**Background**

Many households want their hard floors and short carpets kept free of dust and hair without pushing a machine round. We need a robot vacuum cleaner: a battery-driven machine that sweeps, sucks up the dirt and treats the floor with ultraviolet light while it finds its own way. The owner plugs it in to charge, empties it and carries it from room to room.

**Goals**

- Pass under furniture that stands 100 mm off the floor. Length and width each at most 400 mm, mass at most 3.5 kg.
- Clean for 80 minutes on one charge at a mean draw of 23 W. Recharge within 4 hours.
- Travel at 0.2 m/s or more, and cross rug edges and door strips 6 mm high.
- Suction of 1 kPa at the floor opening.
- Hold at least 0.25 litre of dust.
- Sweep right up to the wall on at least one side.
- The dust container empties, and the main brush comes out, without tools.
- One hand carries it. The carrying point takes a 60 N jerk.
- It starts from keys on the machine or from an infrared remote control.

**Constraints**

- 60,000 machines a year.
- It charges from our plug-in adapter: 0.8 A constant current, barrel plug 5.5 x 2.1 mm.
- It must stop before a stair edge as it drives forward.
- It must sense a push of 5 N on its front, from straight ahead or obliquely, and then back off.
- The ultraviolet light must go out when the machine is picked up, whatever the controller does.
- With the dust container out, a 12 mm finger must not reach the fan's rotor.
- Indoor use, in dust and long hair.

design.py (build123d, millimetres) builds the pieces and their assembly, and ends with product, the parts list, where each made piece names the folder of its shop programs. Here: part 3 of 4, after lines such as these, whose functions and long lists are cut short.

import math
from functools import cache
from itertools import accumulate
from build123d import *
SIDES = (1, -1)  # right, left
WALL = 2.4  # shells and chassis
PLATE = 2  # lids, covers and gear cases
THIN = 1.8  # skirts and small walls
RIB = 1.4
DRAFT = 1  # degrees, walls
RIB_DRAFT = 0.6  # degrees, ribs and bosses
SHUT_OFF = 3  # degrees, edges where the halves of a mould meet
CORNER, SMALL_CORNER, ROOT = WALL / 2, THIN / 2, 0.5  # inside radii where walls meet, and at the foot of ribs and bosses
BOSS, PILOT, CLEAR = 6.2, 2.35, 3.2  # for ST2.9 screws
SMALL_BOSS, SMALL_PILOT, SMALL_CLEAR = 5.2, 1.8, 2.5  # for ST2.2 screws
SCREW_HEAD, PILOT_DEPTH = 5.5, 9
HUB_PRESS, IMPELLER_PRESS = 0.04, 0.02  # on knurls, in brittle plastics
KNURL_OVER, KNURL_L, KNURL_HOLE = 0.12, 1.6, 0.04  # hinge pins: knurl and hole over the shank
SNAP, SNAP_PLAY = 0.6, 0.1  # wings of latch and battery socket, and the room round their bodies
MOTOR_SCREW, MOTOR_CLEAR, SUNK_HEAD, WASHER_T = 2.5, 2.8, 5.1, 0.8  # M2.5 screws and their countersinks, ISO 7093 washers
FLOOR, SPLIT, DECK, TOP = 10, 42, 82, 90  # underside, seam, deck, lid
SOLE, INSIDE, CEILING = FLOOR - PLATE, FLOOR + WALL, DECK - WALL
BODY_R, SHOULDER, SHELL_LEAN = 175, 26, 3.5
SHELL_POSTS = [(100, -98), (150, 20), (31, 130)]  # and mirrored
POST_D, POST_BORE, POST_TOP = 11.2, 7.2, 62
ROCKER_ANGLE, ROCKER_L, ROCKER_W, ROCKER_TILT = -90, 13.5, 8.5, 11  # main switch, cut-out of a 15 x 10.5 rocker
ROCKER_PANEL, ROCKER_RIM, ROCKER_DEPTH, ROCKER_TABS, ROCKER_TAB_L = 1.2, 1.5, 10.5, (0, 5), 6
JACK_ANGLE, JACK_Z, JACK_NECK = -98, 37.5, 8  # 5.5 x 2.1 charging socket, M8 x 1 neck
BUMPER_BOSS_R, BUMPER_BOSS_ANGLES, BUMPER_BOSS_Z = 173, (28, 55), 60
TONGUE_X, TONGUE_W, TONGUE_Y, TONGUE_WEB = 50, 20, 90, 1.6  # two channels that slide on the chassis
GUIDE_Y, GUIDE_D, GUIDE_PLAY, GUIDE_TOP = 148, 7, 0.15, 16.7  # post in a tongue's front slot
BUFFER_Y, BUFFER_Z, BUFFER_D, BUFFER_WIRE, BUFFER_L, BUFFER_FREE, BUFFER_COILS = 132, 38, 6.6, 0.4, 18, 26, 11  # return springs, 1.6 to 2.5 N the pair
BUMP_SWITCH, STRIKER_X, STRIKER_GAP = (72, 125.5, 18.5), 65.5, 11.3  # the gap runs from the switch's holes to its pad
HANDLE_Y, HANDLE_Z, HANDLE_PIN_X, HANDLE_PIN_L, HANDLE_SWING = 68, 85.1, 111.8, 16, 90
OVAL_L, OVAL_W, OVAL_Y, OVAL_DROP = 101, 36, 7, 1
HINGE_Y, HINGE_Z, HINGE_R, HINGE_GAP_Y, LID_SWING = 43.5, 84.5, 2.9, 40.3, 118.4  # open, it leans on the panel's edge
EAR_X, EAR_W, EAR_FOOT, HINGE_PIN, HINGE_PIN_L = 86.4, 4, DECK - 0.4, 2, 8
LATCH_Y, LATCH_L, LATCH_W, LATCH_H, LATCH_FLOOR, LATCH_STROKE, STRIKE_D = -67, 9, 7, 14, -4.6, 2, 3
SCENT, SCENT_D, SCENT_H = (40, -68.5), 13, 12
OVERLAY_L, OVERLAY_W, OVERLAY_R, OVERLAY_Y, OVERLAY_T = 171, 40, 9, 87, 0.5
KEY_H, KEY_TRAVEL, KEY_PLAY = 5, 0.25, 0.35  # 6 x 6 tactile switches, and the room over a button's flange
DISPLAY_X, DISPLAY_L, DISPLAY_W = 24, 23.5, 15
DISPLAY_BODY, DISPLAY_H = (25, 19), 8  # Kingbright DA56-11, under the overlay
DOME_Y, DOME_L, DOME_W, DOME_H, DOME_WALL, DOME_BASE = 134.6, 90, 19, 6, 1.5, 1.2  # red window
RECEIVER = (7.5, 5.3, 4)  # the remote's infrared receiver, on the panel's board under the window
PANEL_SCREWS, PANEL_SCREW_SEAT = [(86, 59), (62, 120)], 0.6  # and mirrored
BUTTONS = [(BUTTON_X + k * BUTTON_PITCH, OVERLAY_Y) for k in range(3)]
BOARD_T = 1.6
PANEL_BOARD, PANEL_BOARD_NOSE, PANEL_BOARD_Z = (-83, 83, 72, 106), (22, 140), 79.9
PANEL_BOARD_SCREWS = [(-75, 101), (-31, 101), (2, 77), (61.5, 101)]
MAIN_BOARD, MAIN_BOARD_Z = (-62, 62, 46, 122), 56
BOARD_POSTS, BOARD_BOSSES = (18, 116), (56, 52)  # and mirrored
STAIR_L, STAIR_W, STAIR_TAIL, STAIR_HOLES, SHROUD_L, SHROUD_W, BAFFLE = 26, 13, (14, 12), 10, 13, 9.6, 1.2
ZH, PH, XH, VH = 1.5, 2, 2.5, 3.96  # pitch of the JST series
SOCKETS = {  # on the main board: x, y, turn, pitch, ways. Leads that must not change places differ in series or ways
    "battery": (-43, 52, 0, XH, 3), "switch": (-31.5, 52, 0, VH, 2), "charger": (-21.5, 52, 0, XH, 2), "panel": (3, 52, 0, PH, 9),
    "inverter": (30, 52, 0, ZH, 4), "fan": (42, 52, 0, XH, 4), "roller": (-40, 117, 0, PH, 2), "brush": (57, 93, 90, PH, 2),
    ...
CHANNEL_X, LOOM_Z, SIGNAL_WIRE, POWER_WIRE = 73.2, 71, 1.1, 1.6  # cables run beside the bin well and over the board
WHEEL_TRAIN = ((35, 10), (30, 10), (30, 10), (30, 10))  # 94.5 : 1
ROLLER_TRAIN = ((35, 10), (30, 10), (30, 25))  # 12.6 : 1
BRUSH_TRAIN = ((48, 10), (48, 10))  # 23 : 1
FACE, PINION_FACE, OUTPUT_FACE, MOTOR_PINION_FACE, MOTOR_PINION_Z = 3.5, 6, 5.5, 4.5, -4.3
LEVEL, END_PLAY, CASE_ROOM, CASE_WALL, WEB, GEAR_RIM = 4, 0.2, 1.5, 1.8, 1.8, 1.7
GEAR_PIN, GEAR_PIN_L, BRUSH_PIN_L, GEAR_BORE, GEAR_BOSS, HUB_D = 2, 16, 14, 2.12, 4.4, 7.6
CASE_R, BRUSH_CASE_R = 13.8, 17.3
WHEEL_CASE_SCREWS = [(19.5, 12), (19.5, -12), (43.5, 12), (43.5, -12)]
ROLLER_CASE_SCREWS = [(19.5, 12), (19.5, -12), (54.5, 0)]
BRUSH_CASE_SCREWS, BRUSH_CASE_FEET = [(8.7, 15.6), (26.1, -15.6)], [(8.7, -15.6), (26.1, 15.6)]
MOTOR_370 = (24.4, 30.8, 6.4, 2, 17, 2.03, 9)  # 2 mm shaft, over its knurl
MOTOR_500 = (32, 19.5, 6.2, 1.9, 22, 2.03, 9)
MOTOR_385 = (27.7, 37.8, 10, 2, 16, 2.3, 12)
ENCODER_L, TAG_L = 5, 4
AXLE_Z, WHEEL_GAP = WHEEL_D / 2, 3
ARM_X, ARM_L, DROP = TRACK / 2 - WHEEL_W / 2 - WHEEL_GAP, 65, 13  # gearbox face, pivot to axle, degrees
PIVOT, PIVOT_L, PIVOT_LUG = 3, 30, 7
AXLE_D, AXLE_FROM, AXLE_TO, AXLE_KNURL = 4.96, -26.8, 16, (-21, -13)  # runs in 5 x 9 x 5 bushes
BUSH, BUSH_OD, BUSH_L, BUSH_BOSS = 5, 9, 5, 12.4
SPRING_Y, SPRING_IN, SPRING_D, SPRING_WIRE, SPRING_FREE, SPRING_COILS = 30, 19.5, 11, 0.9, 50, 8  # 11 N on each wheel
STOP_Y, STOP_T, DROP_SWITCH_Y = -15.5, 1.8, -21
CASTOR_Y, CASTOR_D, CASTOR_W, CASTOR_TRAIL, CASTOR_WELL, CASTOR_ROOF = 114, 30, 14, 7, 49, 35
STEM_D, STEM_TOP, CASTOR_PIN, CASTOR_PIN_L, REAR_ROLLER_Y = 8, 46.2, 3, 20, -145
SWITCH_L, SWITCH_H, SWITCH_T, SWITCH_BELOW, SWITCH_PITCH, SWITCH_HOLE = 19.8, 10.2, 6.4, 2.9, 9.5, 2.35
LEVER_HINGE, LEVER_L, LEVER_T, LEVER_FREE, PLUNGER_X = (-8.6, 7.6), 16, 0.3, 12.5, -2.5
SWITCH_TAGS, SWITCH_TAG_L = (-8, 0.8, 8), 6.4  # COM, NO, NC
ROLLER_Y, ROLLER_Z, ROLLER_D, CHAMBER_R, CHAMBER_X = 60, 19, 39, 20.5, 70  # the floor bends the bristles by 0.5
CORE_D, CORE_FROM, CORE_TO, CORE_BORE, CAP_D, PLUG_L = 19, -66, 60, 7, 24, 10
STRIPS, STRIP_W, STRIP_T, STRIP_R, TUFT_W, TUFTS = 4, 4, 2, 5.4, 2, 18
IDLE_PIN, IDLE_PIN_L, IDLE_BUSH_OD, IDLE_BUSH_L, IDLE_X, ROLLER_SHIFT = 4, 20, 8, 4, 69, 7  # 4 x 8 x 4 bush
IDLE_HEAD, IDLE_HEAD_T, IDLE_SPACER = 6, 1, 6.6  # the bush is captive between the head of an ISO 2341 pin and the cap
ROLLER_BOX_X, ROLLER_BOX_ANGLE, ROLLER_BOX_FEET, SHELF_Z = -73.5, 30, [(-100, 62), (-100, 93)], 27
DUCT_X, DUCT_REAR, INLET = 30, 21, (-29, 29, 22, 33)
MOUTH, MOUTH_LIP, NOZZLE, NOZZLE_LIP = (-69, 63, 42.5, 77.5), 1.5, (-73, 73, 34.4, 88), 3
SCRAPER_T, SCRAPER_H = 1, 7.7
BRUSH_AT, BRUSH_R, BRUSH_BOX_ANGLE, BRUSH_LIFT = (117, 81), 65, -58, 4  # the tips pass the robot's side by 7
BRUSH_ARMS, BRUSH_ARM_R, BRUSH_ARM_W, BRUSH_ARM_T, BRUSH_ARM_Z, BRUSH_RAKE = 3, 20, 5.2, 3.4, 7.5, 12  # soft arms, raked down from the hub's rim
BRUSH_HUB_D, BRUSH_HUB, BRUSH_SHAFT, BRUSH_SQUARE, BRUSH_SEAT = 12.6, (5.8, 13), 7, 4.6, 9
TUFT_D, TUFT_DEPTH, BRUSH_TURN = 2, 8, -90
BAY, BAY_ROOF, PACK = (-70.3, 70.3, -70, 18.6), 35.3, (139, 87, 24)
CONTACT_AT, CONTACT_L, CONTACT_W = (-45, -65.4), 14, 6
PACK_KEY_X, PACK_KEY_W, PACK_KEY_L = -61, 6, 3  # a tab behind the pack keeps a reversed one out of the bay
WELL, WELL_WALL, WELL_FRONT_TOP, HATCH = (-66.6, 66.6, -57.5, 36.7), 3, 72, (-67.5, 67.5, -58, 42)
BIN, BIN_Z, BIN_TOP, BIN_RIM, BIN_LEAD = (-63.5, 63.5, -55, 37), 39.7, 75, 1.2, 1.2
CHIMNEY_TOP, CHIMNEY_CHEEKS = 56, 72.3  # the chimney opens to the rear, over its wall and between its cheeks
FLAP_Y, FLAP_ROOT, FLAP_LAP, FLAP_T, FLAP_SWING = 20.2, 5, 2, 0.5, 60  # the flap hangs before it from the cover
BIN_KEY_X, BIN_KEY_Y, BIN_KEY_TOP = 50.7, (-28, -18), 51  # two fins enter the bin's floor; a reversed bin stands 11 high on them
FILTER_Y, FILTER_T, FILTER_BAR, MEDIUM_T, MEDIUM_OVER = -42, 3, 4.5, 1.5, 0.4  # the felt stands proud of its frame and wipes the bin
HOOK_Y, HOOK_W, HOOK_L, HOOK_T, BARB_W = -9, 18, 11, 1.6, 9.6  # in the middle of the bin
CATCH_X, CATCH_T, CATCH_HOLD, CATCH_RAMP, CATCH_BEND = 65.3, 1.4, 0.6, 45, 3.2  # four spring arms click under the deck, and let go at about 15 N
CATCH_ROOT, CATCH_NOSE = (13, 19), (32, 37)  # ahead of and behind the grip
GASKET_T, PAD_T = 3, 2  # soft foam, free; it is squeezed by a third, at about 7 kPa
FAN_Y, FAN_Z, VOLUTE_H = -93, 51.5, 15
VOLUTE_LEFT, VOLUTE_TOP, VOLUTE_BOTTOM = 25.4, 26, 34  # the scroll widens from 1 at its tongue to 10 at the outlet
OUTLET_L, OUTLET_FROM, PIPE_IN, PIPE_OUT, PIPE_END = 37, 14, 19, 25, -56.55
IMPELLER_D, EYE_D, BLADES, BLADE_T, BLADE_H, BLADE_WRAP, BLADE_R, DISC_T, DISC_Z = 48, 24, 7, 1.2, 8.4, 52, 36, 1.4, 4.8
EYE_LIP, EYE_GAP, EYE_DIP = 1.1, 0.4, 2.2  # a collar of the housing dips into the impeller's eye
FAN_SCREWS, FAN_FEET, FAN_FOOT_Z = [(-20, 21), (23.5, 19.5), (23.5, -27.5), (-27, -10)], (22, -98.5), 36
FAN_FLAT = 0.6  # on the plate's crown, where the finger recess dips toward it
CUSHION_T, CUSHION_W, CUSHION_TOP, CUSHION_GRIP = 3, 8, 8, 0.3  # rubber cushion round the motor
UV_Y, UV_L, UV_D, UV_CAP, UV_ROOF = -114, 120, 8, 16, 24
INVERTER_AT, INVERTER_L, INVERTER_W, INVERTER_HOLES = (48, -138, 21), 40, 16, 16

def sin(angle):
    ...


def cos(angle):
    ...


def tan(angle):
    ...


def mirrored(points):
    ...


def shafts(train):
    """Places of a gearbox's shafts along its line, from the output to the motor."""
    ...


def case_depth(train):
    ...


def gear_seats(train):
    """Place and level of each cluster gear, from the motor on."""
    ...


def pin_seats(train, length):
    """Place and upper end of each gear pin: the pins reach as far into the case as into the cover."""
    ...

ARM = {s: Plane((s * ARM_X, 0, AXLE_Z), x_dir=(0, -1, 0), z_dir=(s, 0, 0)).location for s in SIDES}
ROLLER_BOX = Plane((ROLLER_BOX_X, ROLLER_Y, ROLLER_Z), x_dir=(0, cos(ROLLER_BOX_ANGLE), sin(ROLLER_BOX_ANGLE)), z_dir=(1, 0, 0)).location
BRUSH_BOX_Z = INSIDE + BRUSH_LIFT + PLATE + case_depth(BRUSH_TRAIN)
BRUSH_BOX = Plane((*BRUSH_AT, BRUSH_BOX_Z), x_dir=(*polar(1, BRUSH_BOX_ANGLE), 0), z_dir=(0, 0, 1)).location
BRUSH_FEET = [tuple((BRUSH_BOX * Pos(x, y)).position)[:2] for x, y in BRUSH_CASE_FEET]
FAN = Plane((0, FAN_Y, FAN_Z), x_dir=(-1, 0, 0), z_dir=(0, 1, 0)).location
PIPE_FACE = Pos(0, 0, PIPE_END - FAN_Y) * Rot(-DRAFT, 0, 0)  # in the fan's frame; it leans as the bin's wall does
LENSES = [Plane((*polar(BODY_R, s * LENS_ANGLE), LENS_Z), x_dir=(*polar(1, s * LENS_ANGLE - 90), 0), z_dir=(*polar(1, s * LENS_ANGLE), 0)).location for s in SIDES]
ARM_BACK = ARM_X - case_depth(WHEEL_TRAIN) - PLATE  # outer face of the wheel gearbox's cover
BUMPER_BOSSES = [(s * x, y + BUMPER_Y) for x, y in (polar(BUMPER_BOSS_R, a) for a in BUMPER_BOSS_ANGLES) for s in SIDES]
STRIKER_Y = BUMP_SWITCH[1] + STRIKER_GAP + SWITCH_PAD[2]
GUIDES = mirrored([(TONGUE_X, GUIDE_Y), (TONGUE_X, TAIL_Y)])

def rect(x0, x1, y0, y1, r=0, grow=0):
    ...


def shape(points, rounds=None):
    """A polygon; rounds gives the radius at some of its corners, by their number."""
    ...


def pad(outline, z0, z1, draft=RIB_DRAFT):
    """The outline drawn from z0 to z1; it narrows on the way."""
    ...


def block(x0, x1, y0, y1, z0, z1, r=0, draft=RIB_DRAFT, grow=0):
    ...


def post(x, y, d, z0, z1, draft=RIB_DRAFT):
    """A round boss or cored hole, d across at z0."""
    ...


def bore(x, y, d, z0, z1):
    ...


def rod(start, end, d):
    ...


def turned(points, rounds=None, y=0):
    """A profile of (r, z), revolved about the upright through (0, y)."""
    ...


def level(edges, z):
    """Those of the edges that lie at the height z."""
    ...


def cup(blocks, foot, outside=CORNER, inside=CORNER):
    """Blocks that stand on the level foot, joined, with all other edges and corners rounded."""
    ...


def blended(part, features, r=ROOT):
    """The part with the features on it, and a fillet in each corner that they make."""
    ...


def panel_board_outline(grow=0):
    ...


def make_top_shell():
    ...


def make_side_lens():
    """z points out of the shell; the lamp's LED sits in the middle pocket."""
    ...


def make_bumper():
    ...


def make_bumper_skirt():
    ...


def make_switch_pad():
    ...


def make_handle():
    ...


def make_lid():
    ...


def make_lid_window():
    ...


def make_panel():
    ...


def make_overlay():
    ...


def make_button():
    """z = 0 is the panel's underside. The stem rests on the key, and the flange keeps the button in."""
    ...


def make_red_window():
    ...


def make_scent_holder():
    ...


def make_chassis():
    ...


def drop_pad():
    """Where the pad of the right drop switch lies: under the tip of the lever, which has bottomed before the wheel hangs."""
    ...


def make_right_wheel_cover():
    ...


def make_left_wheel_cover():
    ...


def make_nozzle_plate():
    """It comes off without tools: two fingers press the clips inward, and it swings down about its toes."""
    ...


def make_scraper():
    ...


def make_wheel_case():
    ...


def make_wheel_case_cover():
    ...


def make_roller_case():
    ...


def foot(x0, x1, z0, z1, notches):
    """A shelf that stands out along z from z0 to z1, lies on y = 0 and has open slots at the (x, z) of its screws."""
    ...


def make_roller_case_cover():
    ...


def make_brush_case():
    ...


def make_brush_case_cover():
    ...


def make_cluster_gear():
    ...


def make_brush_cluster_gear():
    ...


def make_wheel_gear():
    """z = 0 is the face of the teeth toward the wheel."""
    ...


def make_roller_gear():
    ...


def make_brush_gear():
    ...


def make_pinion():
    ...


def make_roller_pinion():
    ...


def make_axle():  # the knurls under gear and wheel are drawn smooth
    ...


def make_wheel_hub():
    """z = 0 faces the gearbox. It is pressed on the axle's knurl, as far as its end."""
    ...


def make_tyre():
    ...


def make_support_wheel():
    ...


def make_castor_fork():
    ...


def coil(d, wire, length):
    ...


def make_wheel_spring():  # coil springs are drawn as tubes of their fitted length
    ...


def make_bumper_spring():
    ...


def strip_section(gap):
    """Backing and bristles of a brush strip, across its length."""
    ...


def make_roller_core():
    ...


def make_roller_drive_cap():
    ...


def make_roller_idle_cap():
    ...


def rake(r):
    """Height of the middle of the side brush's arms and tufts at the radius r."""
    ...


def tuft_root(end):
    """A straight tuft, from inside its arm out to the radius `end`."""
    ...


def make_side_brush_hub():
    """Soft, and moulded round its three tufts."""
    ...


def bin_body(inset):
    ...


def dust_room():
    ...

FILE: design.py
def chimney(grow):
    x0, x1, y0, _ = INLET
    lean = (CHIMNEY_CHEEKS - BIN_Z) * tan(RIB_DRAFT)
    if grow:
        return block(x0 - grow - 2 * lean, x1 + grow + 2 * lean, FLAP_Y, BIN[3] - 1, BIN_Z + THIN, CHIMNEY_CHEEKS)
    with BuildPart() as way:
        add([block(x0 - lean, x1 + lean, y, BIN[3], CHIMNEY_CHEEKS + 2 * ROOT, z) for y, z in ((y0 - lean, BIN_Z + THIN), (FLAP_Y - 1, CHIMNEY_TOP))])
        add(bin_body(THIN), mode=Mode.INTERSECT)
        add(block(*INLET, BIN_Z, BIN_Z + THIN, draft=0))
    return way.part


def key_hoods(grow):
    """Slots in the bin's floor for the chassis' two fins, or with grow the hoods over them."""
    return [block(s * BIN_KEY_X - 1.8, s * BIN_KEY_X + 1.8, BIN_KEY_Y[0] - 2.5, BIN_KEY_Y[1] + 2.5, BIN_Z, BIN_KEY_TOP + 0.5 + grow, 0.8, grow=grow) for s in SIDES]


def bin_outlet():
    return rod((0, BIN[2] - 5, FAN_Z), (0, BIN[2] + THIN + 1, FAN_Z), PIPE_IN)


def make_bin():
    floor, front, back = BIN_Z + THIN, FILTER_Y + MEDIUM_T + 0.1, FILTER_Y - FILTER_T - 0.1
    with BuildPart() as grooves:  # for the filter
        add([block(s * (BIN[1] - 5), s * BIN[1], back - WALL, front + WALL, floor, BIN_TOP - 4) for s in SIDES])
        add(block(BIN[0], BIN[1], back - WALL, front + WALL, floor, floor + 2))
        add(bin_body(THIN / 2), mode=Mode.INTERSECT)
    filter_groove = dust_room() & block(*BIN[:2], back, front, BIN_TOP, floor, grow=(BIN_TOP - floor) * tan(RIB_DRAFT))
    with BuildPart() as tub:
        add(bin_body(0))
        chamfer(tub.faces().sort_by(Axis.Z)[0].edges(), BIN_LEAD)  # slides past the fan's gasket
        add(block(-BIN[1] - BIN_RIM, BIN[1] + BIN_RIM, HOOK_Y - HOOK_W / 2, HOOK_Y + HOOK_W / 2, BIN_TOP, BIN_TOP - HOOK_L))  # ledges for the cover's hooks
        add(dust_room(), mode=Mode.SUBTRACT)
    with BuildPart() as dust_bin:
        add(blended(tub.part, [grooves.part, chimney(RIB), *key_hoods(RIB)]))
        add(filter_groove, mode=Mode.SUBTRACT)
        add([chimney(0), bin_outlet(), *key_hoods(0)], mode=Mode.SUBTRACT)
    return dust_bin.part


def hook_windows():
    """Over the barbs; their three free sides lean as a shut-off does."""
    top, barb, half = BIN_TOP + THIN, BIN_TOP - HOOK_L - 0.1, BARB_W / 2 + 0.2
    with BuildPart() as windows:
        add([block(s * (BIN[1] + 0.35), s * CATCH_X, HOOK_Y - half, HOOK_Y + half, top, barb, draft=SHUT_OFF, grow=(top - barb) * tan(SHUT_OFF)) for s in SIDES])
        add(block(-BIN[1] - BIN_RIM - 0.5, BIN[1] + BIN_RIM + 0.5, *BIN[2:], top, barb), mode=Mode.INTERSECT)
    return windows.solids()


def catch_nose():
    """Seen from behind: the upper ramp bears under the deck's edge, the lower one leads in."""
    x, tip = CATCH_X + CATCH_T - 0.2, HATCH[1] + CATCH_HOLD
    ramp = lambda x: (x, CEILING + (HATCH[1] - x) * tan(CATCH_RAMP))
    return [ramp(x), ramp(tip), (tip, ramp(tip)[1] - 0.5), (x, BIN_TOP + 0.2)]


def make_bin_cover():
    top, hook, catch, barb = BIN_TOP + THIN, BIN[1] + BIN_RIM + 0.2, BIN_TOP - HOOK_L - 0.1, BIN[1] + BIN_RIM - 0.65
    (start, root), (nose, end), outer = CATCH_ROOT, CATCH_NOSE, CATCH_X + CATCH_T
    with BuildPart() as catches:
        with BuildSketch(Plane.XZ.offset(-HOOK_Y - nose)):
            add(shape(catch_nose()))
        extrude(amount=end - nose, dir=(0, 1, 0))
        add(block(0, BODY_R, HOOK_Y + nose, HOOK_Y + end - 0.2, BIN_TOP, DECK, draft=SHUT_OFF), mode=Mode.INTERSECT)  # the nose's ends lean as a shut-off does
        add([block(x, outer, HOOK_Y + start, HOOK_Y + y, BIN_TOP, catch_nose()[0][1]) for x, y in ((BIN[1] - 0.7, root), (CATCH_X, end))])
        mirror(about=Plane.YZ)
        mirror(about=Plane.XZ.offset(-HOOK_Y))
    with BuildPart() as cover:
        with BuildSketch(Plane.XY.offset(BIN_TOP)):
            add([rect(*BIN, 4), rect(-hook - HOOK_T, hook + HOOK_T, HOOK_Y - HOOK_W / 2, HOOK_Y + HOOK_W / 2)])
        extrude(amount=THIN)
        with BuildSketch(Plane.XY.offset(BIN_TOP)):  # lip inside the bin, parted for the filter
            add(rect(*BIN, 4, -THIN - 0.2))
            add([rect(*BIN, 4, -THIN - 1.4), rect(BIN[0], BIN[1], FILTER_Y - FILTER_T - 0.4, FILTER_Y + MEDIUM_T + 0.4)], mode=Mode.SUBTRACT)
        extrude(amount=-2.5)
        for s in SIDES:
            add(block(s * hook, s * (hook + HOOK_T), HOOK_Y - HOOK_W / 2, HOOK_Y + HOOK_W / 2, BIN_TOP, catch - 3))
            with BuildSketch(Plane.XZ.offset(-HOOK_Y)):  # barb under the bin's ledge
                add(shape([(s * (hook + 0.5), catch), (s * barb, catch), (s * barb, catch - 0.5), (s * (hook + 0.5), catch - 2.8)]))
            extrude(amount=BARB_W / 2, both=True)
        add(catches.part)
        add(hook_windows(), mode=Mode.SUBTRACT)
        add(blended(cover.part, [block(-25, 25, HOOK_Y - 0.8, HOOK_Y + 0.8, top, top + 8.5, 0.5)]), mode=Mode.REPLACE)  # finger grip
        add(block(INLET[0] + 0.2, INLET[1] - 0.2, FLAP_Y, FLAP_Y + RIB, BIN_TOP, BIN_TOP - FLAP_ROOT))  # carries the flap
    return cover.part


def filter_outline(inset=0):
    """Seen from the front, standing on the bin's floor."""
    high = BIN_TOP - BIN_Z - THIN - 0.1
    top = BIN[1] - THIN - 0.15 - inset
    foot = top - high * tan(DRAFT)
    return shape([(-foot, inset), (foot, inset), (top, high - inset), (-top, high - inset)], dict.fromkeys(range(4), max(SMALL_CORNER - inset, 0.6)))


def make_filter_frame():
    with BuildPart() as frame:
        with BuildSketch():
            add(filter_outline())
            add(filter_outline(FILTER_BAR), mode=Mode.SUBTRACT)
            add([rect(s * 20 - 1.2, s * 20 + 1.2, 1, BIN_TOP - BIN_Z - THIN - 1) for s in SIDES])
        extrude(amount=FILTER_T)
    return frame.part


def make_filter_medium():
    with BuildPart() as medium:
        extrude(filter_outline(-MEDIUM_OVER), MEDIUM_T, dir=(0, 0, 1))
    return medium.part


def make_inlet_flap():
    """y = 0 is its upper edge. The air swings it back into the dust room."""
    with BuildPart() as flap:
        with BuildSketch():
            add(rect(INLET[0] - FLAP_LAP, INLET[1] + FLAP_LAP, CHIMNEY_TOP - FLAP_LAP - BIN_TOP, 0, 1))
        extrude(amount=FLAP_T)
    return flap.part


def make_inlet_gasket():
    with BuildPart() as gasket:
        with BuildSketch():
            add(rect(*INLET, 0.6, 3.3))
            add(rect(*INLET, 0.6), mode=Mode.SUBTRACT)
        extrude(amount=GASKET_T)
    return gasket.part


def make_outlet_gasket():
    with BuildPart() as gasket:
        with BuildSketch():
            Circle(PIPE_OUT / 2 + 0.1)
            Circle(PIPE_IN / 2, mode=Mode.SUBTRACT)
        extrude(amount=GASKET_T)
    return gasket.part


# ---------------------------------------------------------------- fan: z = 0 is the motor's face
def volute(grow):
    """A scroll that widens clockwise from its tongue, over the top, to the outlet along the bottom."""
    top, bottom, left, sill = VOLUTE_TOP + grow, -VOLUTE_BOTTOM - grow, VOLUTE_LEFT + grow, grow - OUTLET_FROM
    end, tongue_tip = -OUTLET_L - (0 if grow else 2), (-math.sqrt(left**2 - (top - left - sill) ** 2), sill)
    with BuildSketch() as outline:
        with BuildLine():
            Polyline(tongue_tip, (end, sill), (end, bottom), (0, bottom))
            ThreePointArc((0, bottom), ((top - bottom) / 2, (top + bottom) / 2), (0, top))
            ThreePointArc((0, top), (-left, top - left), tongue_tip)
        make_face()
        fillet(outline.vertices().sort_by_distance((*tongue_tip, 0))[0], max(1 - grow, 0.5))
    return outline.sketch


def scroll(grow):
    """The room in the fan's housing, or with grow its body. The roof's edge is rounded up to the outlet, which leans as a shut-off does."""
    roof = PLATE + VOLUTE_H + grow * PLATE / THIN
    with BuildPart() as body:
        add(pad(volute(grow), PLATE, roof))
        fillet(level(body.edges(), roof).sort_by(Axis.X)[1:], SMALL_CORNER + grow / 2)
        split(bisect_by=Plane((0.1 - OUTLET_L, 0, PLATE), z_dir=(cos(SHUT_OFF), 0, -sin(SHUT_OFF))), keep=Keep.TOP)
    return body.part


def make_fan_housing():
    roof, end = PLATE + VOLUTE_H, PIPE_END - FAN_Y
    with BuildPart() as housing:
        add(blended(scroll(THIN), [post(0, 0, PIPE_OUT + 0.4, roof + PLATE, end + 1)], SMALL_CORNER))
        add([post(x, y, SMALL_BOSS, PLATE, roof + PLATE) for x, y in FAN_SCREWS])
        add(scroll(0), mode=Mode.SUBTRACT)
        add(bore(0, 0, EYE_D - 2 * (EYE_LIP + EYE_GAP), roof, roof - EYE_DIP))
        add([post(0, 0, PIPE_IN + 0.5, end + 1, roof), bore(0, 0, PIPE_IN, roof, roof - EYE_DIP)], mode=Mode.SUBTRACT)
        split(bisect_by=Plane(PIPE_FACE), keep=Keep.BOTTOM)
        add(block(-RIB / 2, RIB / 2, -PIPE_IN / 2 - 1, PIPE_IN / 2 + 1, roof, roof + 5))  # keeps a finger from the impeller
        add([post(x, y, SMALL_PILOT, PLATE, PLATE + 7) for x, y in FAN_SCREWS] + [post(x, y, 2.4, roof + PLATE, PLATE + 8.5) for x, y in FAN_SCREWS], mode=Mode.SUBTRACT)
    return housing.part


def make_fan_plate():
    (x, y), (_, _, boss, _, pitch, _, _) = FAN_FEET, MOTOR_385
    with BuildPart() as plate:
        with BuildSketch():
            add(volute(THIN))
            add(rect(-x, x, VOLUTE_TOP + THIN - FAN_FLAT, VOLUTE_TOP + THIN + 1), mode=Mode.SUBTRACT)
            with Locations(*FAN_SCREWS):
                Circle(SMALL_BOSS / 2)
            add(rect(-x - 5, x + 5, FAN_FOOT_Z - FAN_Z - 1, 0, 1))
            Circle(boss / 2 + 0.05, mode=Mode.SUBTRACT)
            with Locations(*FAN_SCREWS):
                Circle(SMALL_CLEAR / 2, mode=Mode.SUBTRACT)
            with GridLocations(pitch, 0, 2, 1):
                Circle(MOTOR_CLEAR / 2, mode=Mode.SUBTRACT)
        extrude(amount=PLATE)
        with BuildSketch(Plane.XY.offset(PLATE)):  # lip that locates the housing
            add(volute(-0.08))
            add([volute(-1.1), rect(-OUTLET_L - 1, 2 - OUTLET_L, -VOLUTE_BOTTOM, 0)], mode=Mode.SUBTRACT)
        extrude(amount=1.2)
        add([foot(s * x - 4.5, s * x + 4.5, 0, y - FAN_Y - 4, [(s * x, y - FAN_Y)]).moved(Pos(0, FAN_FOOT_Z - FAN_Z)) for s in SIDES])
    return plate.part

def make_impeller():
    """It turns clockwise, seen from the inlet; the blades trail."""
    tip, shaft, depth = IMPELLER_D / 2 - BLADE_T, MOTOR_385[-2] - IMPELLER_PRESS, MOTOR_385[-1] - DISC_Z
    with BuildSketch() as blade:
        with BuildLine():
            arc = RadiusArc((EYE_D / 2 + BLADE_T / 2, 0), (tip * cos(BLADE_WRAP), tip * sin(BLADE_WRAP)), -BLADE_R)
        SlotArc(arc, BLADE_T)
    with BuildPart() as impeller:
        add([bore(0, 0, IMPELLER_D, 0, DISC_T), post(0, 0, 6, DISC_T, DISC_T + BLADE_H, 3), bore(0, 0, 6, 0, -1.8)])
        with PolarLocations(0, BLADES):
            add(pad(blade.sketch, DISC_T, DISC_T + BLADE_H))
        add(turned([(0, -1.8), (shaft / 2 + 0.3, -1.8), (shaft / 2, -1.2), (shaft / 2, depth), (0, depth)]), mode=Mode.SUBTRACT)  # blind, with a lead-in; the shaft bottoms in it
    return impeller.part


def make_impeller_shroud():
    with BuildPart() as shroud:
        with BuildSketch(Plane.XZ):  # the eye's lip centres it in the blades
            add(shape([(EYE_D / 2 - EYE_LIP, -1), (EYE_D / 2, -1), (EYE_D / 2, 0), (IMPELLER_D / 2, 0), (IMPELLER_D / 2, DISC_T), (EYE_D / 2 - EYE_LIP, DISC_T)]))
        revolve(axis=Axis.Z)
    return shroud.part


def make_motor_cushion():
    """A C that springs over the motor's can."""
    r = MOTOR_385[0] / 2
    with BuildPart() as cushion:
        with BuildSketch():
            Circle(r + CUSHION_T)
            Circle(r - CUSHION_GRIP / 2, mode=Mode.SUBTRACT)
            add(rect(-2 * r, 2 * r, CUSHION_TOP, 2 * r), mode=Mode.SUBTRACT)
        extrude(amount=CUSHION_W)
    return cushion.part


# ---------------------------------------------------------------- bare boards
def make_main_board():
    with BuildPart() as board:
        with BuildSketch():
            add(rect(*MAIN_BOARD, 3))
            with Locations(*mirrored([BOARD_POSTS, BOARD_BOSSES])):
                Circle(CLEAR / 2, mode=Mode.SUBTRACT)
        extrude(amount=BOARD_T)
    return board.part


def make_panel_board():
    with BuildPart() as board:
        with BuildSketch():
            add(panel_board_outline())
            with Locations(*PANEL_BOARD_SCREWS):
                Circle(SMALL_CLEAR / 2, mode=Mode.SUBTRACT)
        extrude(amount=BOARD_T)
    return board.part


def make_stair_board():
    x, y, (tail, back) = STAIR_L / 2, STAIR_W / 2, STAIR_TAIL
    with BuildPart() as board:
        with BuildSketch():
            add(shape([(-x, y), (-x, -y), (-tail / 2, -y), (-tail / 2, -back), (tail / 2, -back), (tail / 2, -y), (x, -y), (x, y)], dict.fromkeys(range(8), 1)))
            with GridLocations(2 * STAIR_HOLES, 0, 2, 1):
                Circle(SMALL_CLEAR / 2, mode=Mode.SUBTRACT)
        extrude(amount=BOARD_T)
    return board.part


# ---------------------------------------------------------------- bought parts, to their outer sizes
def pan_screw(d, length, head, high, point):
    with BuildPart() as screw:
        add(turned([(0, -length), (d / 2 - min(point / 2, d / 2 - 0.25), -length), (d / 2, point - length), (d / 2, 0), (head / 2, 0), (head / 2, high / 2), (head / 3, high), (0, high)]))
        with Locations((0, 0, high)):
            for turn in (0, 90):
                Box(head / 2, head / 8, high, rotation=(0, 0, turn), mode=Mode.SUBTRACT)
    return screw.part


def make_screw():
    return pan_screw(2.9, 9.5, SCREW_HEAD, 2.4, 2.3)


def make_short_screw():
    return pan_screw(2.9, 6.5, SCREW_HEAD, 2.4, 2.3)


def make_small_screw():
    return pan_screw(2.2, 6.5, 4.2, 1.8, 1.75)


def make_long_small_screw():
    return pan_screw(2.2, 9.5, 4.2, 1.8, 1.75)


def make_switch_screw():
    return pan_screw(2.2, 13, 4.2, 1.8, 1.75)


def make_motor_screw():
    return pan_screw(MOTOR_SCREW, 5, 5, 2.1, 0.3)


def make_cover_screw():
    """ISO 7050 ST2.9 x 9.5; z = 0 is the top of the head."""
    with BuildPart() as screw:
        add(turned([(0, -9.5), (0.3, -9.5), (1.45, -7.2), (1.45, 1.45 - SCREW_HEAD / 2), (SCREW_HEAD / 2, 0), (0, 0)]))
        for turn in (0, 90):
            Box(2.6, 0.7, 2, rotation=(0, 0, turn), mode=Mode.SUBTRACT)
    return screw.part


def make_sunk_motor_screw():
    """ISO 7046 M2.5 x 5; z = 0 is the face that it lies flush with."""
    r, head = MOTOR_SCREW / 2, 4.7 / 2
    with BuildPart() as screw:
        add(turned([(0, -5), (r - 0.2, -5), (r, -4.7), (r, r - SUNK_HEAD / 2), (head, head - SUNK_HEAD / 2), (head, 0), (0, 0)]))
        for turn in (0, 90):
            Box(2.4, 0.6, 2, rotation=(0, 0, turn), mode=Mode.SUBTRACT)
    return screw.part


def dowel(d, length):
    with BuildPart() as pin:
        add(bore(0, 0, d, 0, length))
        chamfer(pin.edges().filter_by(GeomType.CIRCLE), d / 10)
    return pin.part


def knurled_pin(d, length):
    """The knurl is at the upper end, which goes in last."""
    with BuildPart() as pin:
        add([dowel(d, length), bore(0, 0, d + KNURL_OVER, length - KNURL_L, length - d / 10)])
    return pin.part


def make_roller_pin():
    """ISO 2341 A 4 x 20; z = 0 lies under the head."""
    r = IDLE_PIN / 2
    with BuildPart() as pin:
        add(turned([(0, -IDLE_PIN_L), (r - 0.5, -IDLE_PIN_L), (r, 1 - IDLE_PIN_L), (r, 0), (IDLE_HEAD / 2, 0), (IDLE_HEAD / 2, IDLE_HEAD_T - 0.5), (IDLE_HEAD / 2 - 0.5, IDLE_HEAD_T), (0, IDLE_HEAD_T)]))
    return pin.part


def snap_wings(x, z, length, width):
    """Two barbs on the faces at +x and -x; they catch at z."""
    with BuildPart() as wings:
        with BuildSketch(Plane.XZ):
            add([shape([(s * (x - 0.2), z), (s * (x + SNAP), z), (s * (x - 0.2), z - length)]) for s in SIDES])
        extrude(amount=width / 2, both=True)
    return wings.part


def sleeve(inner, outer, length):
    with BuildPart() as bush:
        add(coil(outer, (outer - inner) / 2, length))
        chamfer(bush.edges().filter_by(GeomType.CIRCLE), min(0.2, length / 8))
    return bush.part


def motor_can(sizes, encoder=False):
    """The face is z = 0, the can lies below, the screws lie along x."""
    d, length, boss, high, pitch, shaft, _ = sizes
    with BuildPart() as motor:
        add(bore(0, 0, d, 0, 3 - length))
        fillet(motor.faces().sort_by(Axis.Z)[-1].edges(), 0.9)
        add([bore(0, 0, d - 1, 3 - length, -length), bore(0, 0, boss, 0, high)])
        if encoder:  # Hall board with its six-way socket
            add([bore(0, 0, d - 1, -length, -length - 1.2), bore(0, 0, 12, -length, -length - ENCODER_L)])
            add(block(7, d / 2 + 2, -7, 7, -length, -length - ENCODER_L, draft=0))
        else:
            add([bore(0, 0, boss, -length, -length - 2), *[block(s * d / 3 - 0.2, s * d / 3 + 0.2, -1.3, 1.3, -length, -length - TAG_L, draft=0) for s in SIDES]])
        add([bore(0, 0, shaft + 0.05, high, -6), *[bore(s * pitch / 2, 0, MOTOR_SCREW, 0, -4) for s in SIDES]], mode=Mode.SUBTRACT)
    return motor.part


def motor_shaft(sizes):
    *_, d, length = sizes
    with BuildPart() as shaft:
        add(bore(0, 0, d, -5.9, length))
        chamfer(shaft.edges().sort_by(Axis.Z)[-1], 0.2)
    return shaft.part


def make_switch_case():
    top = SWITCH_H - SWITCH_BELOW
    with BuildPart() as case:
        add(block(-SWITCH_L / 2, SWITCH_L / 2, -SWITCH_BELOW, top, 0, SWITCH_T, draft=0))
        chamfer(case.edges().filter_by(Axis.Z), 0.4)
        add([bore(*LEVER_HINGE, 1.3, 1.3, SWITCH_T - 1.3), *[bore(s * SWITCH_PITCH / 2, 0, SWITCH_HOLE, 0, SWITCH_T) for s in SIDES]], mode=Mode.SUBTRACT)
        with Locations((PLUNGER_X, top - 1.4, SWITCH_T / 2)):
            Box(2.9, 2.8, 2.1, mode=Mode.SUBTRACT)
    return case.part


def make_switch_lever():
    under = LEVER_HINGE[1] + (PLUNGER_X - LEVER_HINGE[0]) * tan(LEVER_FREE) - 0.1
    with BuildPart() as lever:
        with Locations(Location((*LEVER_HINGE, SWITCH_T / 2), (0, 0, LEVER_FREE))):
            Cylinder(0.6, 3.6)
            Box(LEVER_L, LEVER_T, 3.6, align=(Align.MIN, Align.CENTER, Align.CENTER))
        add(rod((PLUNGER_X, SWITCH_H - SWITCH_BELOW - 1, SWITCH_T / 2), (PLUNGER_X, under, SWITCH_T / 2), 2))
    return lever.part


def make_switch_terminals():
    end = -SWITCH_BELOW - SWITCH_TAG_L
    with BuildPart() as terminals:
        add([block(x - 0.25, x + 0.25, end, -SWITCH_BELOW, 1.6, SWITCH_T - 1.6, draft=0) for x in SWITCH_TAGS])
        add(rod((-SWITCH_L, end + 2.2, SWITCH_T / 2), (SWITCH_L, end + 2.2, SWITCH_T / 2), 1.6), mode=Mode.SUBTRACT)
    return terminals.part


def make_key_body():
    with BuildPart() as body:
        add([block(-3, 3, -3, 3, 0, 3.5, draft=0), *[block(-4.5, 4.5, s * 2.25 - 0.35, s * 2.25 + 0.35, 0, 0.3, draft=0) for s in SIDES]])
        add(bore(0, 0, 3.7, 3.5, 2.2), mode=Mode.SUBTRACT)
    return body.part


def make_key_plunger():
    with BuildPart() as plunger:
        add(bore(0, 0, 3.5, 2.7, KEY_H))
        chamfer(plunger.edges().sort_by(Axis.Z)[-1], 0.15)
    return plunger.part


def make_scent_tablet():
    with BuildPart() as tablet:
        add(bore(0, 0, SCENT_D - 3.2, 0, 8))
    return tablet.part


def make_washer():
    return coil(11, (11 - 3.7) / 2, WASHER_T)


def make_display():
    with BuildPart() as display:
        with BuildSketch():
            RectangleRounded(*DISPLAY_BODY, 0.4)
        extrude(amount=DISPLAY_H)
    return display.part


def make_infrared_receiver():
    """Its lens looks up through the red window."""
    length, width, high = RECEIVER
    with BuildPart() as receiver:
        with BuildSketch():
            RectangleRounded(length, width, 0.4)
        extrude(amount=high - 1)
        add(post(0, 0, 4.4, high - 1, high, 30))
    return receiver.part


def make_rocker_housing():
    x, y = ROCKER_L / 2 - 0.15, ROCKER_W / 2 - 0.15
    with BuildPart() as housing:
        add(block(-7.5, 7.5, -5.25, 5.25, 0, ROCKER_RIM, 1, 0))
        chamfer(housing.faces().sort_by(Axis.Z)[-1].edges(), 0.5)
        add(block(-x, x, -y, y, 0, -ROCKER_DEPTH, draft=0))
        with BuildSketch(Plane.XZ):  # snap wedges
            add([shape([(s * (x - 0.05), -0.8), (s * (x + 0.7), -2.4), (s * (x - 0.05), -6.8)]) for s in SIDES])
        extrude(amount=1.9, both=True)
        add([block(tab - 0.4, tab + 0.4, -1.4, 1.4, -ROCKER_DEPTH, -ROCKER_DEPTH - ROCKER_TAB_L, draft=0) for tab in ROCKER_TABS])
        add([block(-5.6, 5.6, -3.4, 3.4, 2, -4, draft=0), rod((0, -3.85, ROCKER_RIM / 2), (0, 3.85, ROCKER_RIM / 2), 1.3)], mode=Mode.SUBTRACT)
    return housing.part


def make_rocker():
    r, valley = ROCKER_L / 2 - 1.3, ROCKER_RIM / 2 + 0.3
    with BuildPart() as rocker:
        with BuildSketch(Plane.XZ.rotated((0, -ROCKER_TILT, 0)).shift_origin((0, 0, ROCKER_RIM / 2))):
            Circle(r)
            add(shape([(0, valley), (r, valley + r * tan(ROCKER_TILT)), (r, -2), (-r, -2), (-r, valley + r * tan(ROCKER_TILT))]), mode=Mode.INTERSECT)
        extrude(amount=3.25, both=True)
        add(rod((0, -3.8, ROCKER_RIM / 2), (0, 3.8, ROCKER_RIM / 2), 1.2))
    return rocker.part


def make_charging_socket():
    with BuildPart() as socket:
        add([bore(0, 0, 10, 0, 2), bore(0, 0, JACK_NECK, 0, -8), bore(0, 0, 6.5, -8, -13)])
        add(bore(0, 0, 5.7, 2, -7.5), mode=Mode.SUBTRACT)
        add(bore(0, 0, 2, -7.5, 0.5))
    return socket.part


def make_socket_nut():
    with BuildPart() as nut:
        with BuildSketch():
            RegularPolygon(6.5, 6, major_radius=False)
            Circle(JACK_NECK / 2, mode=Mode.SUBTRACT)
        extrude(amount=4)
        add(turned([(0, 0), (6.5, 0), (7.6, 0.8), (7.6, 3.2), (6.5, 4), (0, 4)]), mode=Mode.INTERSECT)
    return nut.part


def make_led():
    with BuildPart() as led:
        add([turned([(0, 0), (2.9, 0), (2.9, 1), (2.5, 1), (2.5, 8.6), (0, 8.6)], {4: 2.4}), block(-1.5, 1.5, -0.25, 0.25, 0, -4, draft=0)])
    return led.part


def make_battery():
    (length, width, high), cell = PACK, 23
    with BuildPart() as pack:
        with BuildSketch(Plane.XZ):
            with Locations((0, high / 2)):
                with GridLocations(cell, 0, 6, 1):
                    Circle(high / 2)
                RectangleRounded(length - cell, high - 3, 1)
        extrude(amount=width / 2, both=True)
        with Locations((CONTACT_AT[0], CONTACT_AT[1] - (BAY[2] + BAY[3]) / 2, high - 1.5)):  # contact pads
            Box(CONTACT_L + 4, CONTACT_W, 3)
        with Locations((PACK_KEY_X, -width / 2, high / 2)):
            Box(PACK_KEY_W, 2 * PACK_KEY_L, high - 3)
    return pack.part


def make_battery_socket():
    x, y = CONTACT_L / 2, CONTACT_W / 2
    with BuildPart() as socket:
        add([block(-x, x, -y, y, 0, -WALL - 1.1, draft=0), block(-x - 1.5, x + 1.5, -y - 0.6, y + 0.6, 0, 5, draft=0), snap_wings(x, -WALL - 0.02, 1, 4)])
        add([block(k * 4.5 - 1, k * 4.5 + 1, -1.5, 1.5, -WALL, FLOOR + PACK[2] - BAY_ROOF - WALL, draft=0) for k in (-1, 0, 1)])  # spring contacts
    return socket.part


def make_uv_lamp():
    with BuildPart() as lamp:
        add(rod((2 - UV_L / 2, 0, (FLOOR + UV_ROOF) / 2), (UV_L / 2 - 2, 0, (FLOOR + UV_ROOF) / 2), UV_D))
        add([cup([block(s * (UV_L / 2 - 10), s * UV_L / 2, -UV_CAP / 2, UV_CAP / 2, FLOOR, UV_ROOF, draft=0)], FLOOR) for s in SIDES])
    return lamp.part


def make_inverter():
    with BuildPart() as inverter:
        add([block(-INVERTER_L / 2, INVERTER_L / 2, -INVERTER_W / 2, INVERTER_W / 2, 0, BOARD_T, 1, 0), block(-11.5, 11.5, -7, 7, BOARD_T, 11, 1, 0)])
        add([bore(s * INVERTER_HOLES, 0, CLEAR, 0, BOARD_T) for s in SIDES], mode=Mode.SUBTRACT)
    return inverter.part


def make_latch():
    """z = 0 lies on the deck; the jaws slide in it on a spring and close over the strike's head."""
    x, y = LATCH_L / 2, LATCH_W / 2
    with BuildPart() as latch:
        add([block(-x, x, -y, y, 0, -LATCH_H, draft=0), block(-x - 1.2, x + 1.2, -y - 1, y + 1, 0, 1, draft=0), snap_wings(x, -WALL - 0.02, 5, 4)])
        add(block(1 - x, x - 1, 1 - y, y - 1, 1, -6 - LATCH_STROKE, draft=0), mode=Mode.SUBTRACT)
    return latch.part


def make_latch_jaws():
    with BuildPart() as jaws:
        with BuildSketch(Plane.XZ):
            side = [(2.9, -6), (2.9, 0.6), (2.2, 0.6), (1.2, -0.6), (2.2, -1.4), (2.2, LATCH_FLOOR)]
            add(shape(side + [(-x, z) for x, z in reversed(side)]))
        extrude(amount=2, both=True)
    return jaws.part


def make_latch_strike():
    with BuildPart() as strike:
        r, top = STRIKE_D / 2, TOP - PLATE - DECK
        add(turned([(0, LATCH_FLOOR), (0.7, LATCH_FLOOR), (1.8, -2.4), (1.8, -1.5), (1, -0.7), (1, 2), (r, 2), (r, top), (0, top)]))
    return strike.part


def make_bristle_strip():
    length = CORE_TO - CORE_FROM
    with BuildPart() as strip:
        extrude(strip_section(0), length, dir=(0, 0, 1))
        with Locations(*[(ROLLER_D / 2, 0, (k + 1) * length / TUFTS) for k in range(TUFTS - 1)]):
            Box(ROLLER_D - CORE_D, STRIP_W, 1.2, mode=Mode.SUBTRACT)
    return strip.part


def make_tuft():
    """x is the radius from the brush's axis. Free, its tip would lie 6 under the floor, which bends it up."""
    knee = BRUSH_ARM_R + 10
    with BuildPart() as tuft:
        with BuildSketch(Plane((knee, 0, rake(knee)), x_dir=(0, 1, 0), z_dir=(cos(BRUSH_RAKE), 0, -sin(BRUSH_RAKE)))):
            Circle(TUFT_D / 2)
        with BuildSketch(Plane.YZ.offset(BRUSH_R)):
            with Locations((0, TUFT_D / 2)):
                Ellipse(4, TUFT_D / 2)
        loft()
        add(tuft_root(knee))
    return tuft.part


def copies(name, count, first=1):
    return [f"{name}-{k}" for k in range(first, first + count)]


def put(names, way=None, travel=40):
    """A step of the assembly: the pieces come from the side that way points to."""
    names = [names] if isinstance(names, str) else names
    return {"put": names, "from": [round(v, 4) for v in way], "travel": travel} if way else {"put": names}


def group(name, *steps):
    return {"group": name, "steps": list(steps)}


def point(place, x=0, y=0, z=0):
    return [round(v, 3) for v in (place * Pos(x, y, z)).position]


def heading(place, x=0, y=0, z=1):
    return [round(v, 4) for v in (place * Pos(x, y, z)).position - place.position]


def hinge(name, on, place, **more):
    """A body of the same name turns about the z axis of place."""
    return {"name": name, "type": "hinge", "on": on, "moves": name, "at": point(place), "axis": heading(place), **more}


def across_at(x, y, z):
    """A frame whose z axis points to the robot's left."""
    return Plane((x, y, z), x_dir=(0, 1, 0), z_dir=(-1, 0, 0)).location


def cable(corners, d, colour, body="frame", carried=0):
    """A wire with rounded corners; the body carries the first few of them."""
    points = [Vector(corner) for corner in corners]
    ways = [(b - a).normalized() for a, b in zip(points, points[1:])]
    stations = [(0, points[0], ways[0])]
    for k, corner in enumerate(points[1:-1], 1):
        reach = min(4 * d, *[(corner - points[j]).length * (0.95 if j in (0, len(ways)) else 0.48) for j in (k - 1, k + 1)])
        stations += [(k, corner - ways[k - 1] * reach, ways[k - 1]), (k, corner + ways[k] * reach, ways[k])]
    stations += [(len(ways), points[-1], ways[-1])]
    return {"d": d, "finish": f"{colour} plastic", "through": [[body if k < carried else "frame", [round(v, 2) for v in at], [round(v, 3) for v in way]] for k, at, way in stations]}


def row(place, ways):
    """The pins of a PH plug along the x axis of place."""
    return [point(place, (k - (ways - 1) / 2) * PH) for k in range(ways)]


def lead(socket, terminals, out, way, d=SIGNAL_WIRE, spread=(0.8, 0.8, 0.8), **more):
    """A wire from each terminal, side by side along the way, and down into a socket of the main board; a pair takes its end pins."""
    x, y, turn, pitch, ways = SOCKETS[socket]
    pitch *= (ways - 1) / (len(terminals) - 1)
    colours = ["red", *["white"] * (len(terminals) - 2), "black"]
    wires = []
    for k, (terminal, colour) in enumerate(zip(terminals, colours)):
        step = k - (len(terminals) - 1) / 2
        pin, beside = (x + step * pitch * cos(turn), y + step * pitch * sin(turn)), Vector(spread) * step * d
        corners = [terminal, Vector(terminal) + Vector(out), *[Vector(corner) + beside for corner in way], (*pin, LOOM_Z + beside.Z), (*pin, MAIN_BOARD_Z + BOARD_T)]
        wires += [cable(corners, d, colour, **more)]
    return wires


if __name__ == "__main__":
    UP, DOWN, FLIP = (0, 0, 1), (0, 0, -1), Rot(180, 0, 0)
    arms = [ARM[s] for s in SIDES]
    gearboxes = [(ARM[1], WHEEL_TRAIN), (ARM[-1], WHEEL_TRAIN), (ROLLER_BOX, ROLLER_TRAIN), (BRUSH_BOX, BRUSH_TRAIN)]
    motors = [box * Pos(shafts(train)[-1], 0) * FLIP * Rot(0, 0, turn) for (box, train), turn in zip(gearboxes, (90, -90, 90, 90))] + [FAN]
    pinions = [box * Pos(shafts(train)[-1], 0, MOTOR_PINION_Z) for box, train in gearboxes]
    clusters = [box * Pos(x, 0, z) for box, train in gearboxes for x, z in gear_seats(train)]
    outputs = [box * Pos(0, 0, -LEVEL * len(train)) for box, train in gearboxes]
    lids = [box * Pos(0, 0, -case_depth(train) - PLATE) for box, train in gearboxes]
    case_screws = (WHEEL_CASE_SCREWS, WHEEL_CASE_SCREWS, ROLLER_CASE_SCREWS, BRUSH_CASE_SCREWS)
    motor_sizes = (MOTOR_370, MOTOR_370, MOTOR_370, MOTOR_500, MOTOR_385)
    roller = ROLLER_BOX * Pos(0, 0, CORE_FROM - ROLLER_BOX_X)
    side_brush = BRUSH_BOX * Pos(0, 0, -BRUSH_BOX_Z) * Rot(0, 0, BRUSH_TURN)
    castor_wheel, rear_roller = across_at(0, CASTOR_Y - CASTOR_TRAIL, CASTOR_D / 2), across_at(0, REAR_ROLLER_Y, CASTOR_D / 2)
    drop_switches = [across_at(s * (ARM_BACK - SWITCH_T / 2) + SWITCH_T / 2, DROP_SWITCH_Y, AXLE_Z) for s in SIDES]
    bump_switches = [Pos(s * BUMP_SWITCH[0], BUMP_SWITCH[1], BUMP_SWITCH[2] + SWITCH_T / 2) * Rot(0, 90 + s * 90, 0) * Pos(0, 0, -SWITCH_T / 2) for s in SIDES]
    switches, lever_hinge = drop_switches + bump_switches, Pos(*LEVER_HINGE, SWITCH_T / 2)
    wheel_springs = [Pos(s * (ARM_X - SPRING_IN), -SPRING_Y, AXLE_Z + CASE_R) for s in SIDES]
    bumper_springs = [Pos(s * TONGUE_X, BUFFER_Y - BUFFER_L, BUFFER_Z) * Rot(-90, 0, 0) for s in SIDES]
    guides = [Pos(x, y, GUIDE_TOP) for x, y in GUIDES]
    switch_pads = [Pos(s * drop_pad()[0], *drop_pad()[1:]) * Rot(0, 0, 90) for s in SIDES]
    switch_pads += [Pos(s * STRIKER_X, STRIKER_Y + 0.05, BUMP_SWITCH[2] + SWITCH_T / 2) * Rot(90, 0, 0) for s in SIDES]
    motor_screws = [[place * Pos(s * sizes[4] / 2, 0, PLATE) for s in SIDES] for place, sizes in zip(motors, motor_sizes)]
    keys = [Pos(x, y, PANEL_BOARD_Z + BOARD_T) for x, y in BUTTONS]
    bin_filter = Pos(0, FILTER_Y, BIN_Z + THIN) * Rot(90, 0, 0)
    battery, latch = Pos(0, (BAY[2] + BAY[3]) / 2, FLOOR), Pos(0, LATCH_Y, DECK)

    screw, short_screw, small_screw, long_small_screw = make_screw(), make_short_screw(), make_small_screw(), make_long_small_screw()
    motor_screw, cover_screw, washer = make_motor_screw(), make_cover_screw(), make_washer()
    wheel_case, wheel_case_cover, wheel_gear, cluster = make_wheel_case(), make_wheel_case_cover(), make_wheel_gear(), make_cluster_gear()
    axle, hub, tyre, support_wheel, motor_pinion = make_axle(), make_wheel_hub(), make_tyre(), make_support_wheel(), make_pinion()
    wheel_motor, shaft_370, bush = motor_can(MOTOR_370, encoder=True), motor_shaft(MOTOR_370), sleeve(BUSH, BUSH_OD, BUSH_L)
    gear_pin, brush_pin, pivot_pin = dowel(GEAR_PIN, GEAR_PIN_L), dowel(GEAR_PIN, BRUSH_PIN_L), dowel(PIVOT, PIVOT_L)
    lid_pin, handle_pin, switch_screw = knurled_pin(HINGE_PIN, HINGE_PIN_L), knurled_pin(HINGE_PIN, HANDLE_PIN_L), make_switch_screw()
    wheel_spring, bumper_spring, switch_case, switch_lever = make_wheel_spring(), make_bumper_spring(), make_switch_case(), make_switch_lever()
    button, key_body, key_plunger, lens, led = make_button(), make_key_body(), make_key_plunger(), make_side_lens(), make_led()
    strip, tuft, stair_board, switch_terminals = make_bristle_strip(), make_tuft(), make_stair_board(), make_switch_terminals()
    switch_pad, sunk_screw = make_switch_pad(), make_sunk_motor_screw()

    assembly = Compound(children=[
        Location() * make_chassis(),  # Chassis-1
        Location() * make_top_shell(),  # Top shell-1
        Location() * make_bumper(),  # Bumper-1
        Location() * make_bumper_skirt(),  # Bumper skirt-1
        Location() * make_handle(),  # Handle-1
        *[Pos(s * HANDLE_PIN_X, HANDLE_Y, HANDLE_Z) * Rot(0, s * 90, 0) * handle_pin for s in SIDES],  # Handle pin
        Location() * make_lid(),  # Lid-1
        Pos(0, OVAL_Y, TOP - PLATE) * make_lid_window(),  # Lid window-1
        *[Pos(s * (EAR_X + EAR_W / 2), HINGE_Y, HINGE_Z) * Rot(0, s * 90, 0) * Pos(0, 0, -HINGE_PIN_L / 2) * lid_pin for s in SIDES],  # Lid pin
        latch * make_latch(),  # Latch-1
        latch * make_latch_jaws(),  # Latch jaws-1
        latch * make_latch_strike(),  # Latch strike-1
        Pos(*SCENT, DECK) * make_scent_holder(),  # Scent holder-1
        Pos(*SCENT, DECK - SCENT_H + 1.2) * make_scent_tablet(),  # Scent tablet-1
        Location() * make_panel(),  # Panel-1
        Pos(0, 0, TOP - OVERLAY_T) * make_overlay(),  # Overlay-1
        Location() * make_red_window(),  # Red window-1
        *[Pos(x, y, TOP - PLATE) * button for x, y in BUTTONS],  # Button
        *[place * key_body for place in keys],  # Tactile switch
        *[place * key_plunger for place in keys],  # Tactile switch plunger
        Pos(DISPLAY_X, OVERLAY_Y, PANEL_BOARD_Z + BOARD_T) * make_display(),  # Display-1
        Pos(0, DOME_Y, PANEL_BOARD_Z + BOARD_T) * make_infrared_receiver(),  # Infrared receiver-1
        Pos(0, 0, PANEL_BOARD_Z) * make_panel_board(),  # Panel board-1
        *[Pos(x, y, PANEL_BOARD_Z) * FLIP * small_screw for x, y in PANEL_BOARD_SCREWS],  # Panel board screw
        *[Pos(x, y, CEILING + PANEL_SCREW_SEAT) * FLIP * small_screw for x, y in mirrored(PANEL_SCREWS)],  # Panel screw
        *[place * lens for place in LENSES],  # Side lens
        *[place * Pos(0, 0, -7.7) * led for place in LENSES],  # Side lamp
        *[Pos(x, y, POST_TOP - WALL) * FLIP * screw for x, y in mirrored(SHELL_POSTS)],  # Shell screw
        *[Pos(x, y, BUMPER_BOSS_Z - PLATE) * FLIP * small_screw for x, y in BUMPER_BOSSES],  # Bumper screw
        *[place * washer for place in (*guides, Pos(0, CASTOR_Y, STEM_TOP))],  # Washer
        *[place * Pos(0, 0, WASHER_T) * short_screw for place in guides],  # Guide screw
        *[place * bumper_spring for place in bumper_springs],  # Bumper spring
        *[place * switch_case for place in switches],  # Microswitch
        *[place * switch_terminals for place in switches],  # Microswitch terminals
        *[place * switch_lever for place in switches],  # Microswitch lever
        *[place * switch_pad for place in switch_pads],  # Switch pad
        *[Pos(s * (BUMP_SWITCH[0] - SWITCH_PITCH / 2), BUMP_SWITCH[1], BUMP_SWITCH[2] + SWITCH_T) * switch_screw for s in SIDES],  # Switch screw
        *[place * wheel_case for place in arms],  # Wheel gear case
        *[place * wheel_case_cover for place in arms],  # Wheel gear cover
        *[place * wheel_motor for place in motors[:2]],  # Wheel motor
        *[place * shaft_370 for place in motors[:2]],  # Wheel motor shaft
        *[place * motor_pinion for place in (*pinions[:2], pinions[3])],  # Motor pinion
        *[place * cluster for place in clusters[:-1]],  # Cluster gear
        *[box * Pos(x, 0, z - GEAR_PIN_L) * gear_pin for box, train in gearboxes[:3] for x, z in pin_seats(train, GEAR_PIN_L)],  # Gear pin
        *[place * wheel_gear for place in outputs[:2]],  # Wheel gear
        *[place * axle for place in arms],  # Axle
        *[place * Pos(0, 0, z) * bush for place in arms for z in (1 - BUSH_L, 1 - BUSH_L - case_depth(WHEEL_TRAIN))],  # Axle bush
        *[place * Pos(0, 0, WHEEL_GAP) * hub for place in arms],  # Wheel hub
        *[place * Pos(0, 0, WHEEL_GAP) * tyre for place in arms],  # Tyre
        *[place * Pos(0, 0, AXLE_TO + 1.5) * motor_screw for place in arms],  # Wheel screw
        *[place * Pos(ARM_L, 0, (ARM_BACK - ARM_X - PIVOT_L) / 2) * pivot_pin for place in arms],  # Pivot pin
        *[place * wheel_spring for place in wheel_springs],  # Wheel spring
        *[place * motor_screw for k in (0, 1, 3, 4) for place in motor_screws[k]],  # Motor screw
        *[place * sunk_screw for place in motor_screws[2]],  # Roller motor screw
        *[place * Pos(x, y) * FLIP * small_screw for place, points in zip(lids, case_screws) for x, y in points],  # Case screw
        Location() * make_right_wheel_cover(),  # Right wheel cover-1
        Location() * make_left_wheel_cover(),  # Left wheel cover-1
        Pos(0, CASTOR_Y) * make_castor_fork(),  # Castor fork-1
        Pos(0, CASTOR_Y, STEM_TOP + WASHER_T) * screw,  # Castor screw-1
        *[place * support_wheel for place in (castor_wheel, rear_roller)],  # Support wheel
        castor_wheel * Pos(0, 0, -CASTOR_PIN_L / 2) * knurled_pin(CASTOR_PIN, CASTOR_PIN_L),  # Castor pin-1
        rear_roller * Pos(0, 0, -CASTOR_PIN_L / 2) * dowel(CASTOR_PIN, CASTOR_PIN_L),  # Support wheel pin-1
        ROLLER_BOX * make_roller_case(),  # Roller gear case-1
        ROLLER_BOX * make_roller_case_cover(),  # Roller gear cover-1
        motors[2] * motor_can(MOTOR_370),  # Roller motor-1
        motors[2] * shaft_370,  # Roller motor shaft-1
        pinions[2] * make_roller_pinion(),  # Roller pinion-1
        outputs[2] * make_roller_gear(),  # Roller gear-1
        *[Pos(x, y, SHELF_Z + WALL) * screw for x, y in ROLLER_BOX_FEET],  # Roller drive screw
        roller * make_roller_core(),  # Roller core-1
        *[roller * Rot(0, 0, k * 360 / STRIPS) * strip for k in range(STRIPS)],  # Bristle strip
        roller * FLIP * make_roller_drive_cap(),  # Roller drive cap-1
        roller * Pos(0, 0, CORE_TO - CORE_FROM) * make_roller_idle_cap(),  # Roller idle cap-1
        roller * Pos(0, 0, IDLE_X + IDLE_BUSH_L + 0.1 - CORE_FROM) * make_roller_pin(),  # Roller pin-1
        roller * Pos(0, 0, IDLE_X - CORE_FROM) * sleeve(IDLE_PIN, IDLE_BUSH_OD, IDLE_BUSH_L),  # Roller bush-1
        Location() * make_nozzle_plate(),  # Nozzle plate-1
        Pos((MOUTH[0] + MOUTH[1]) / 2, MOUTH[2] - MOUTH_LIP, SOLE - SCRAPER_H / 2) * Rot(90, 0, 0) * make_scraper(),  # Scraper-1
        BRUSH_BOX * make_brush_case(),  # Brush gear case-1
        BRUSH_BOX * make_brush_case_cover(),  # Brush gear cover-1
        motors[3] * motor_can(MOTOR_500),  # Brush motor-1
        motors[3] * motor_shaft(MOTOR_500),  # Brush motor shaft-1
        clusters[-1] * make_brush_cluster_gear(),  # Brush cluster gear-1
        outputs[3] * Rot(0, 0, BRUSH_TURN) * make_brush_gear(),  # Brush gear-1
        *[BRUSH_BOX * Pos(x, 0, z - BRUSH_PIN_L) * brush_pin for _, z in pin_seats(BRUSH_TRAIN, BRUSH_PIN_L) for x in shafts(BRUSH_TRAIN)[1::-1]],  # Brush gear pin
        *[Pos(x, y, FLOOR + BRUSH_LIFT) * FLIP * long_small_screw for x, y in BRUSH_FEET],  # Brush drive screw
        side_brush * make_side_brush_hub(),  # Side brush hub-1
        *[side_brush * Rot(0, 0, k * 360 / BRUSH_ARMS) * tuft for k in range(BRUSH_ARMS)],  # Bristle tuft

        side_brush * Pos(0, 0, BRUSH_SEAT - 1.2) * FLIP * small_screw,  # Side brush screw-1
        FAN * make_fan_plate(),  # Fan plate-1
        FAN * make_fan_housing(),  # Fan housing-1
        FAN * motor_can(MOTOR_385),  # Fan motor-1
        FAN * motor_shaft(MOTOR_385),  # Fan motor shaft-1
        FAN * Pos(0, 0, DISC_Z) * make_impeller(),  # Impeller-1
        FAN * Pos(0, 0, DISC_Z + DISC_T + BLADE_H) * make_impeller_shroud(),  # Impeller shroud-1
        FAN * Pos(0, 0, UV_Y - FAN_Y - CUSHION_W / 2) * make_motor_cushion(),  # Motor cushion-1
        *[FAN * Pos(x, y) * FLIP * small_screw for x, y in FAN_SCREWS],  # Fan housing screw
        *[Pos(x, y, FAN_FOOT_Z + WALL) * screw for x, y in mirrored([FAN_FEET])],  # Fan screw
        FAN * PIPE_FACE * make_outlet_gasket(),  # Outlet gasket-1
        Pos(0, 0, BAY_ROOF + WALL) * make_inlet_gasket(),  # Inlet gasket-1
        Location() * make_bin(),  # Bin-1
        Location() * make_bin_cover(),  # Bin cover-1
        Pos(0, FLAP_Y, BIN_TOP) * Rot(90, 0, 0) * make_inlet_flap(),  # Inlet flap-1
        bin_filter * make_filter_frame(),  # Filter frame-1
        bin_filter * Pos(0, 0, -MEDIUM_T) * make_filter_medium(),  # Filter medium-1
        battery * make_battery(),  # Battery-1
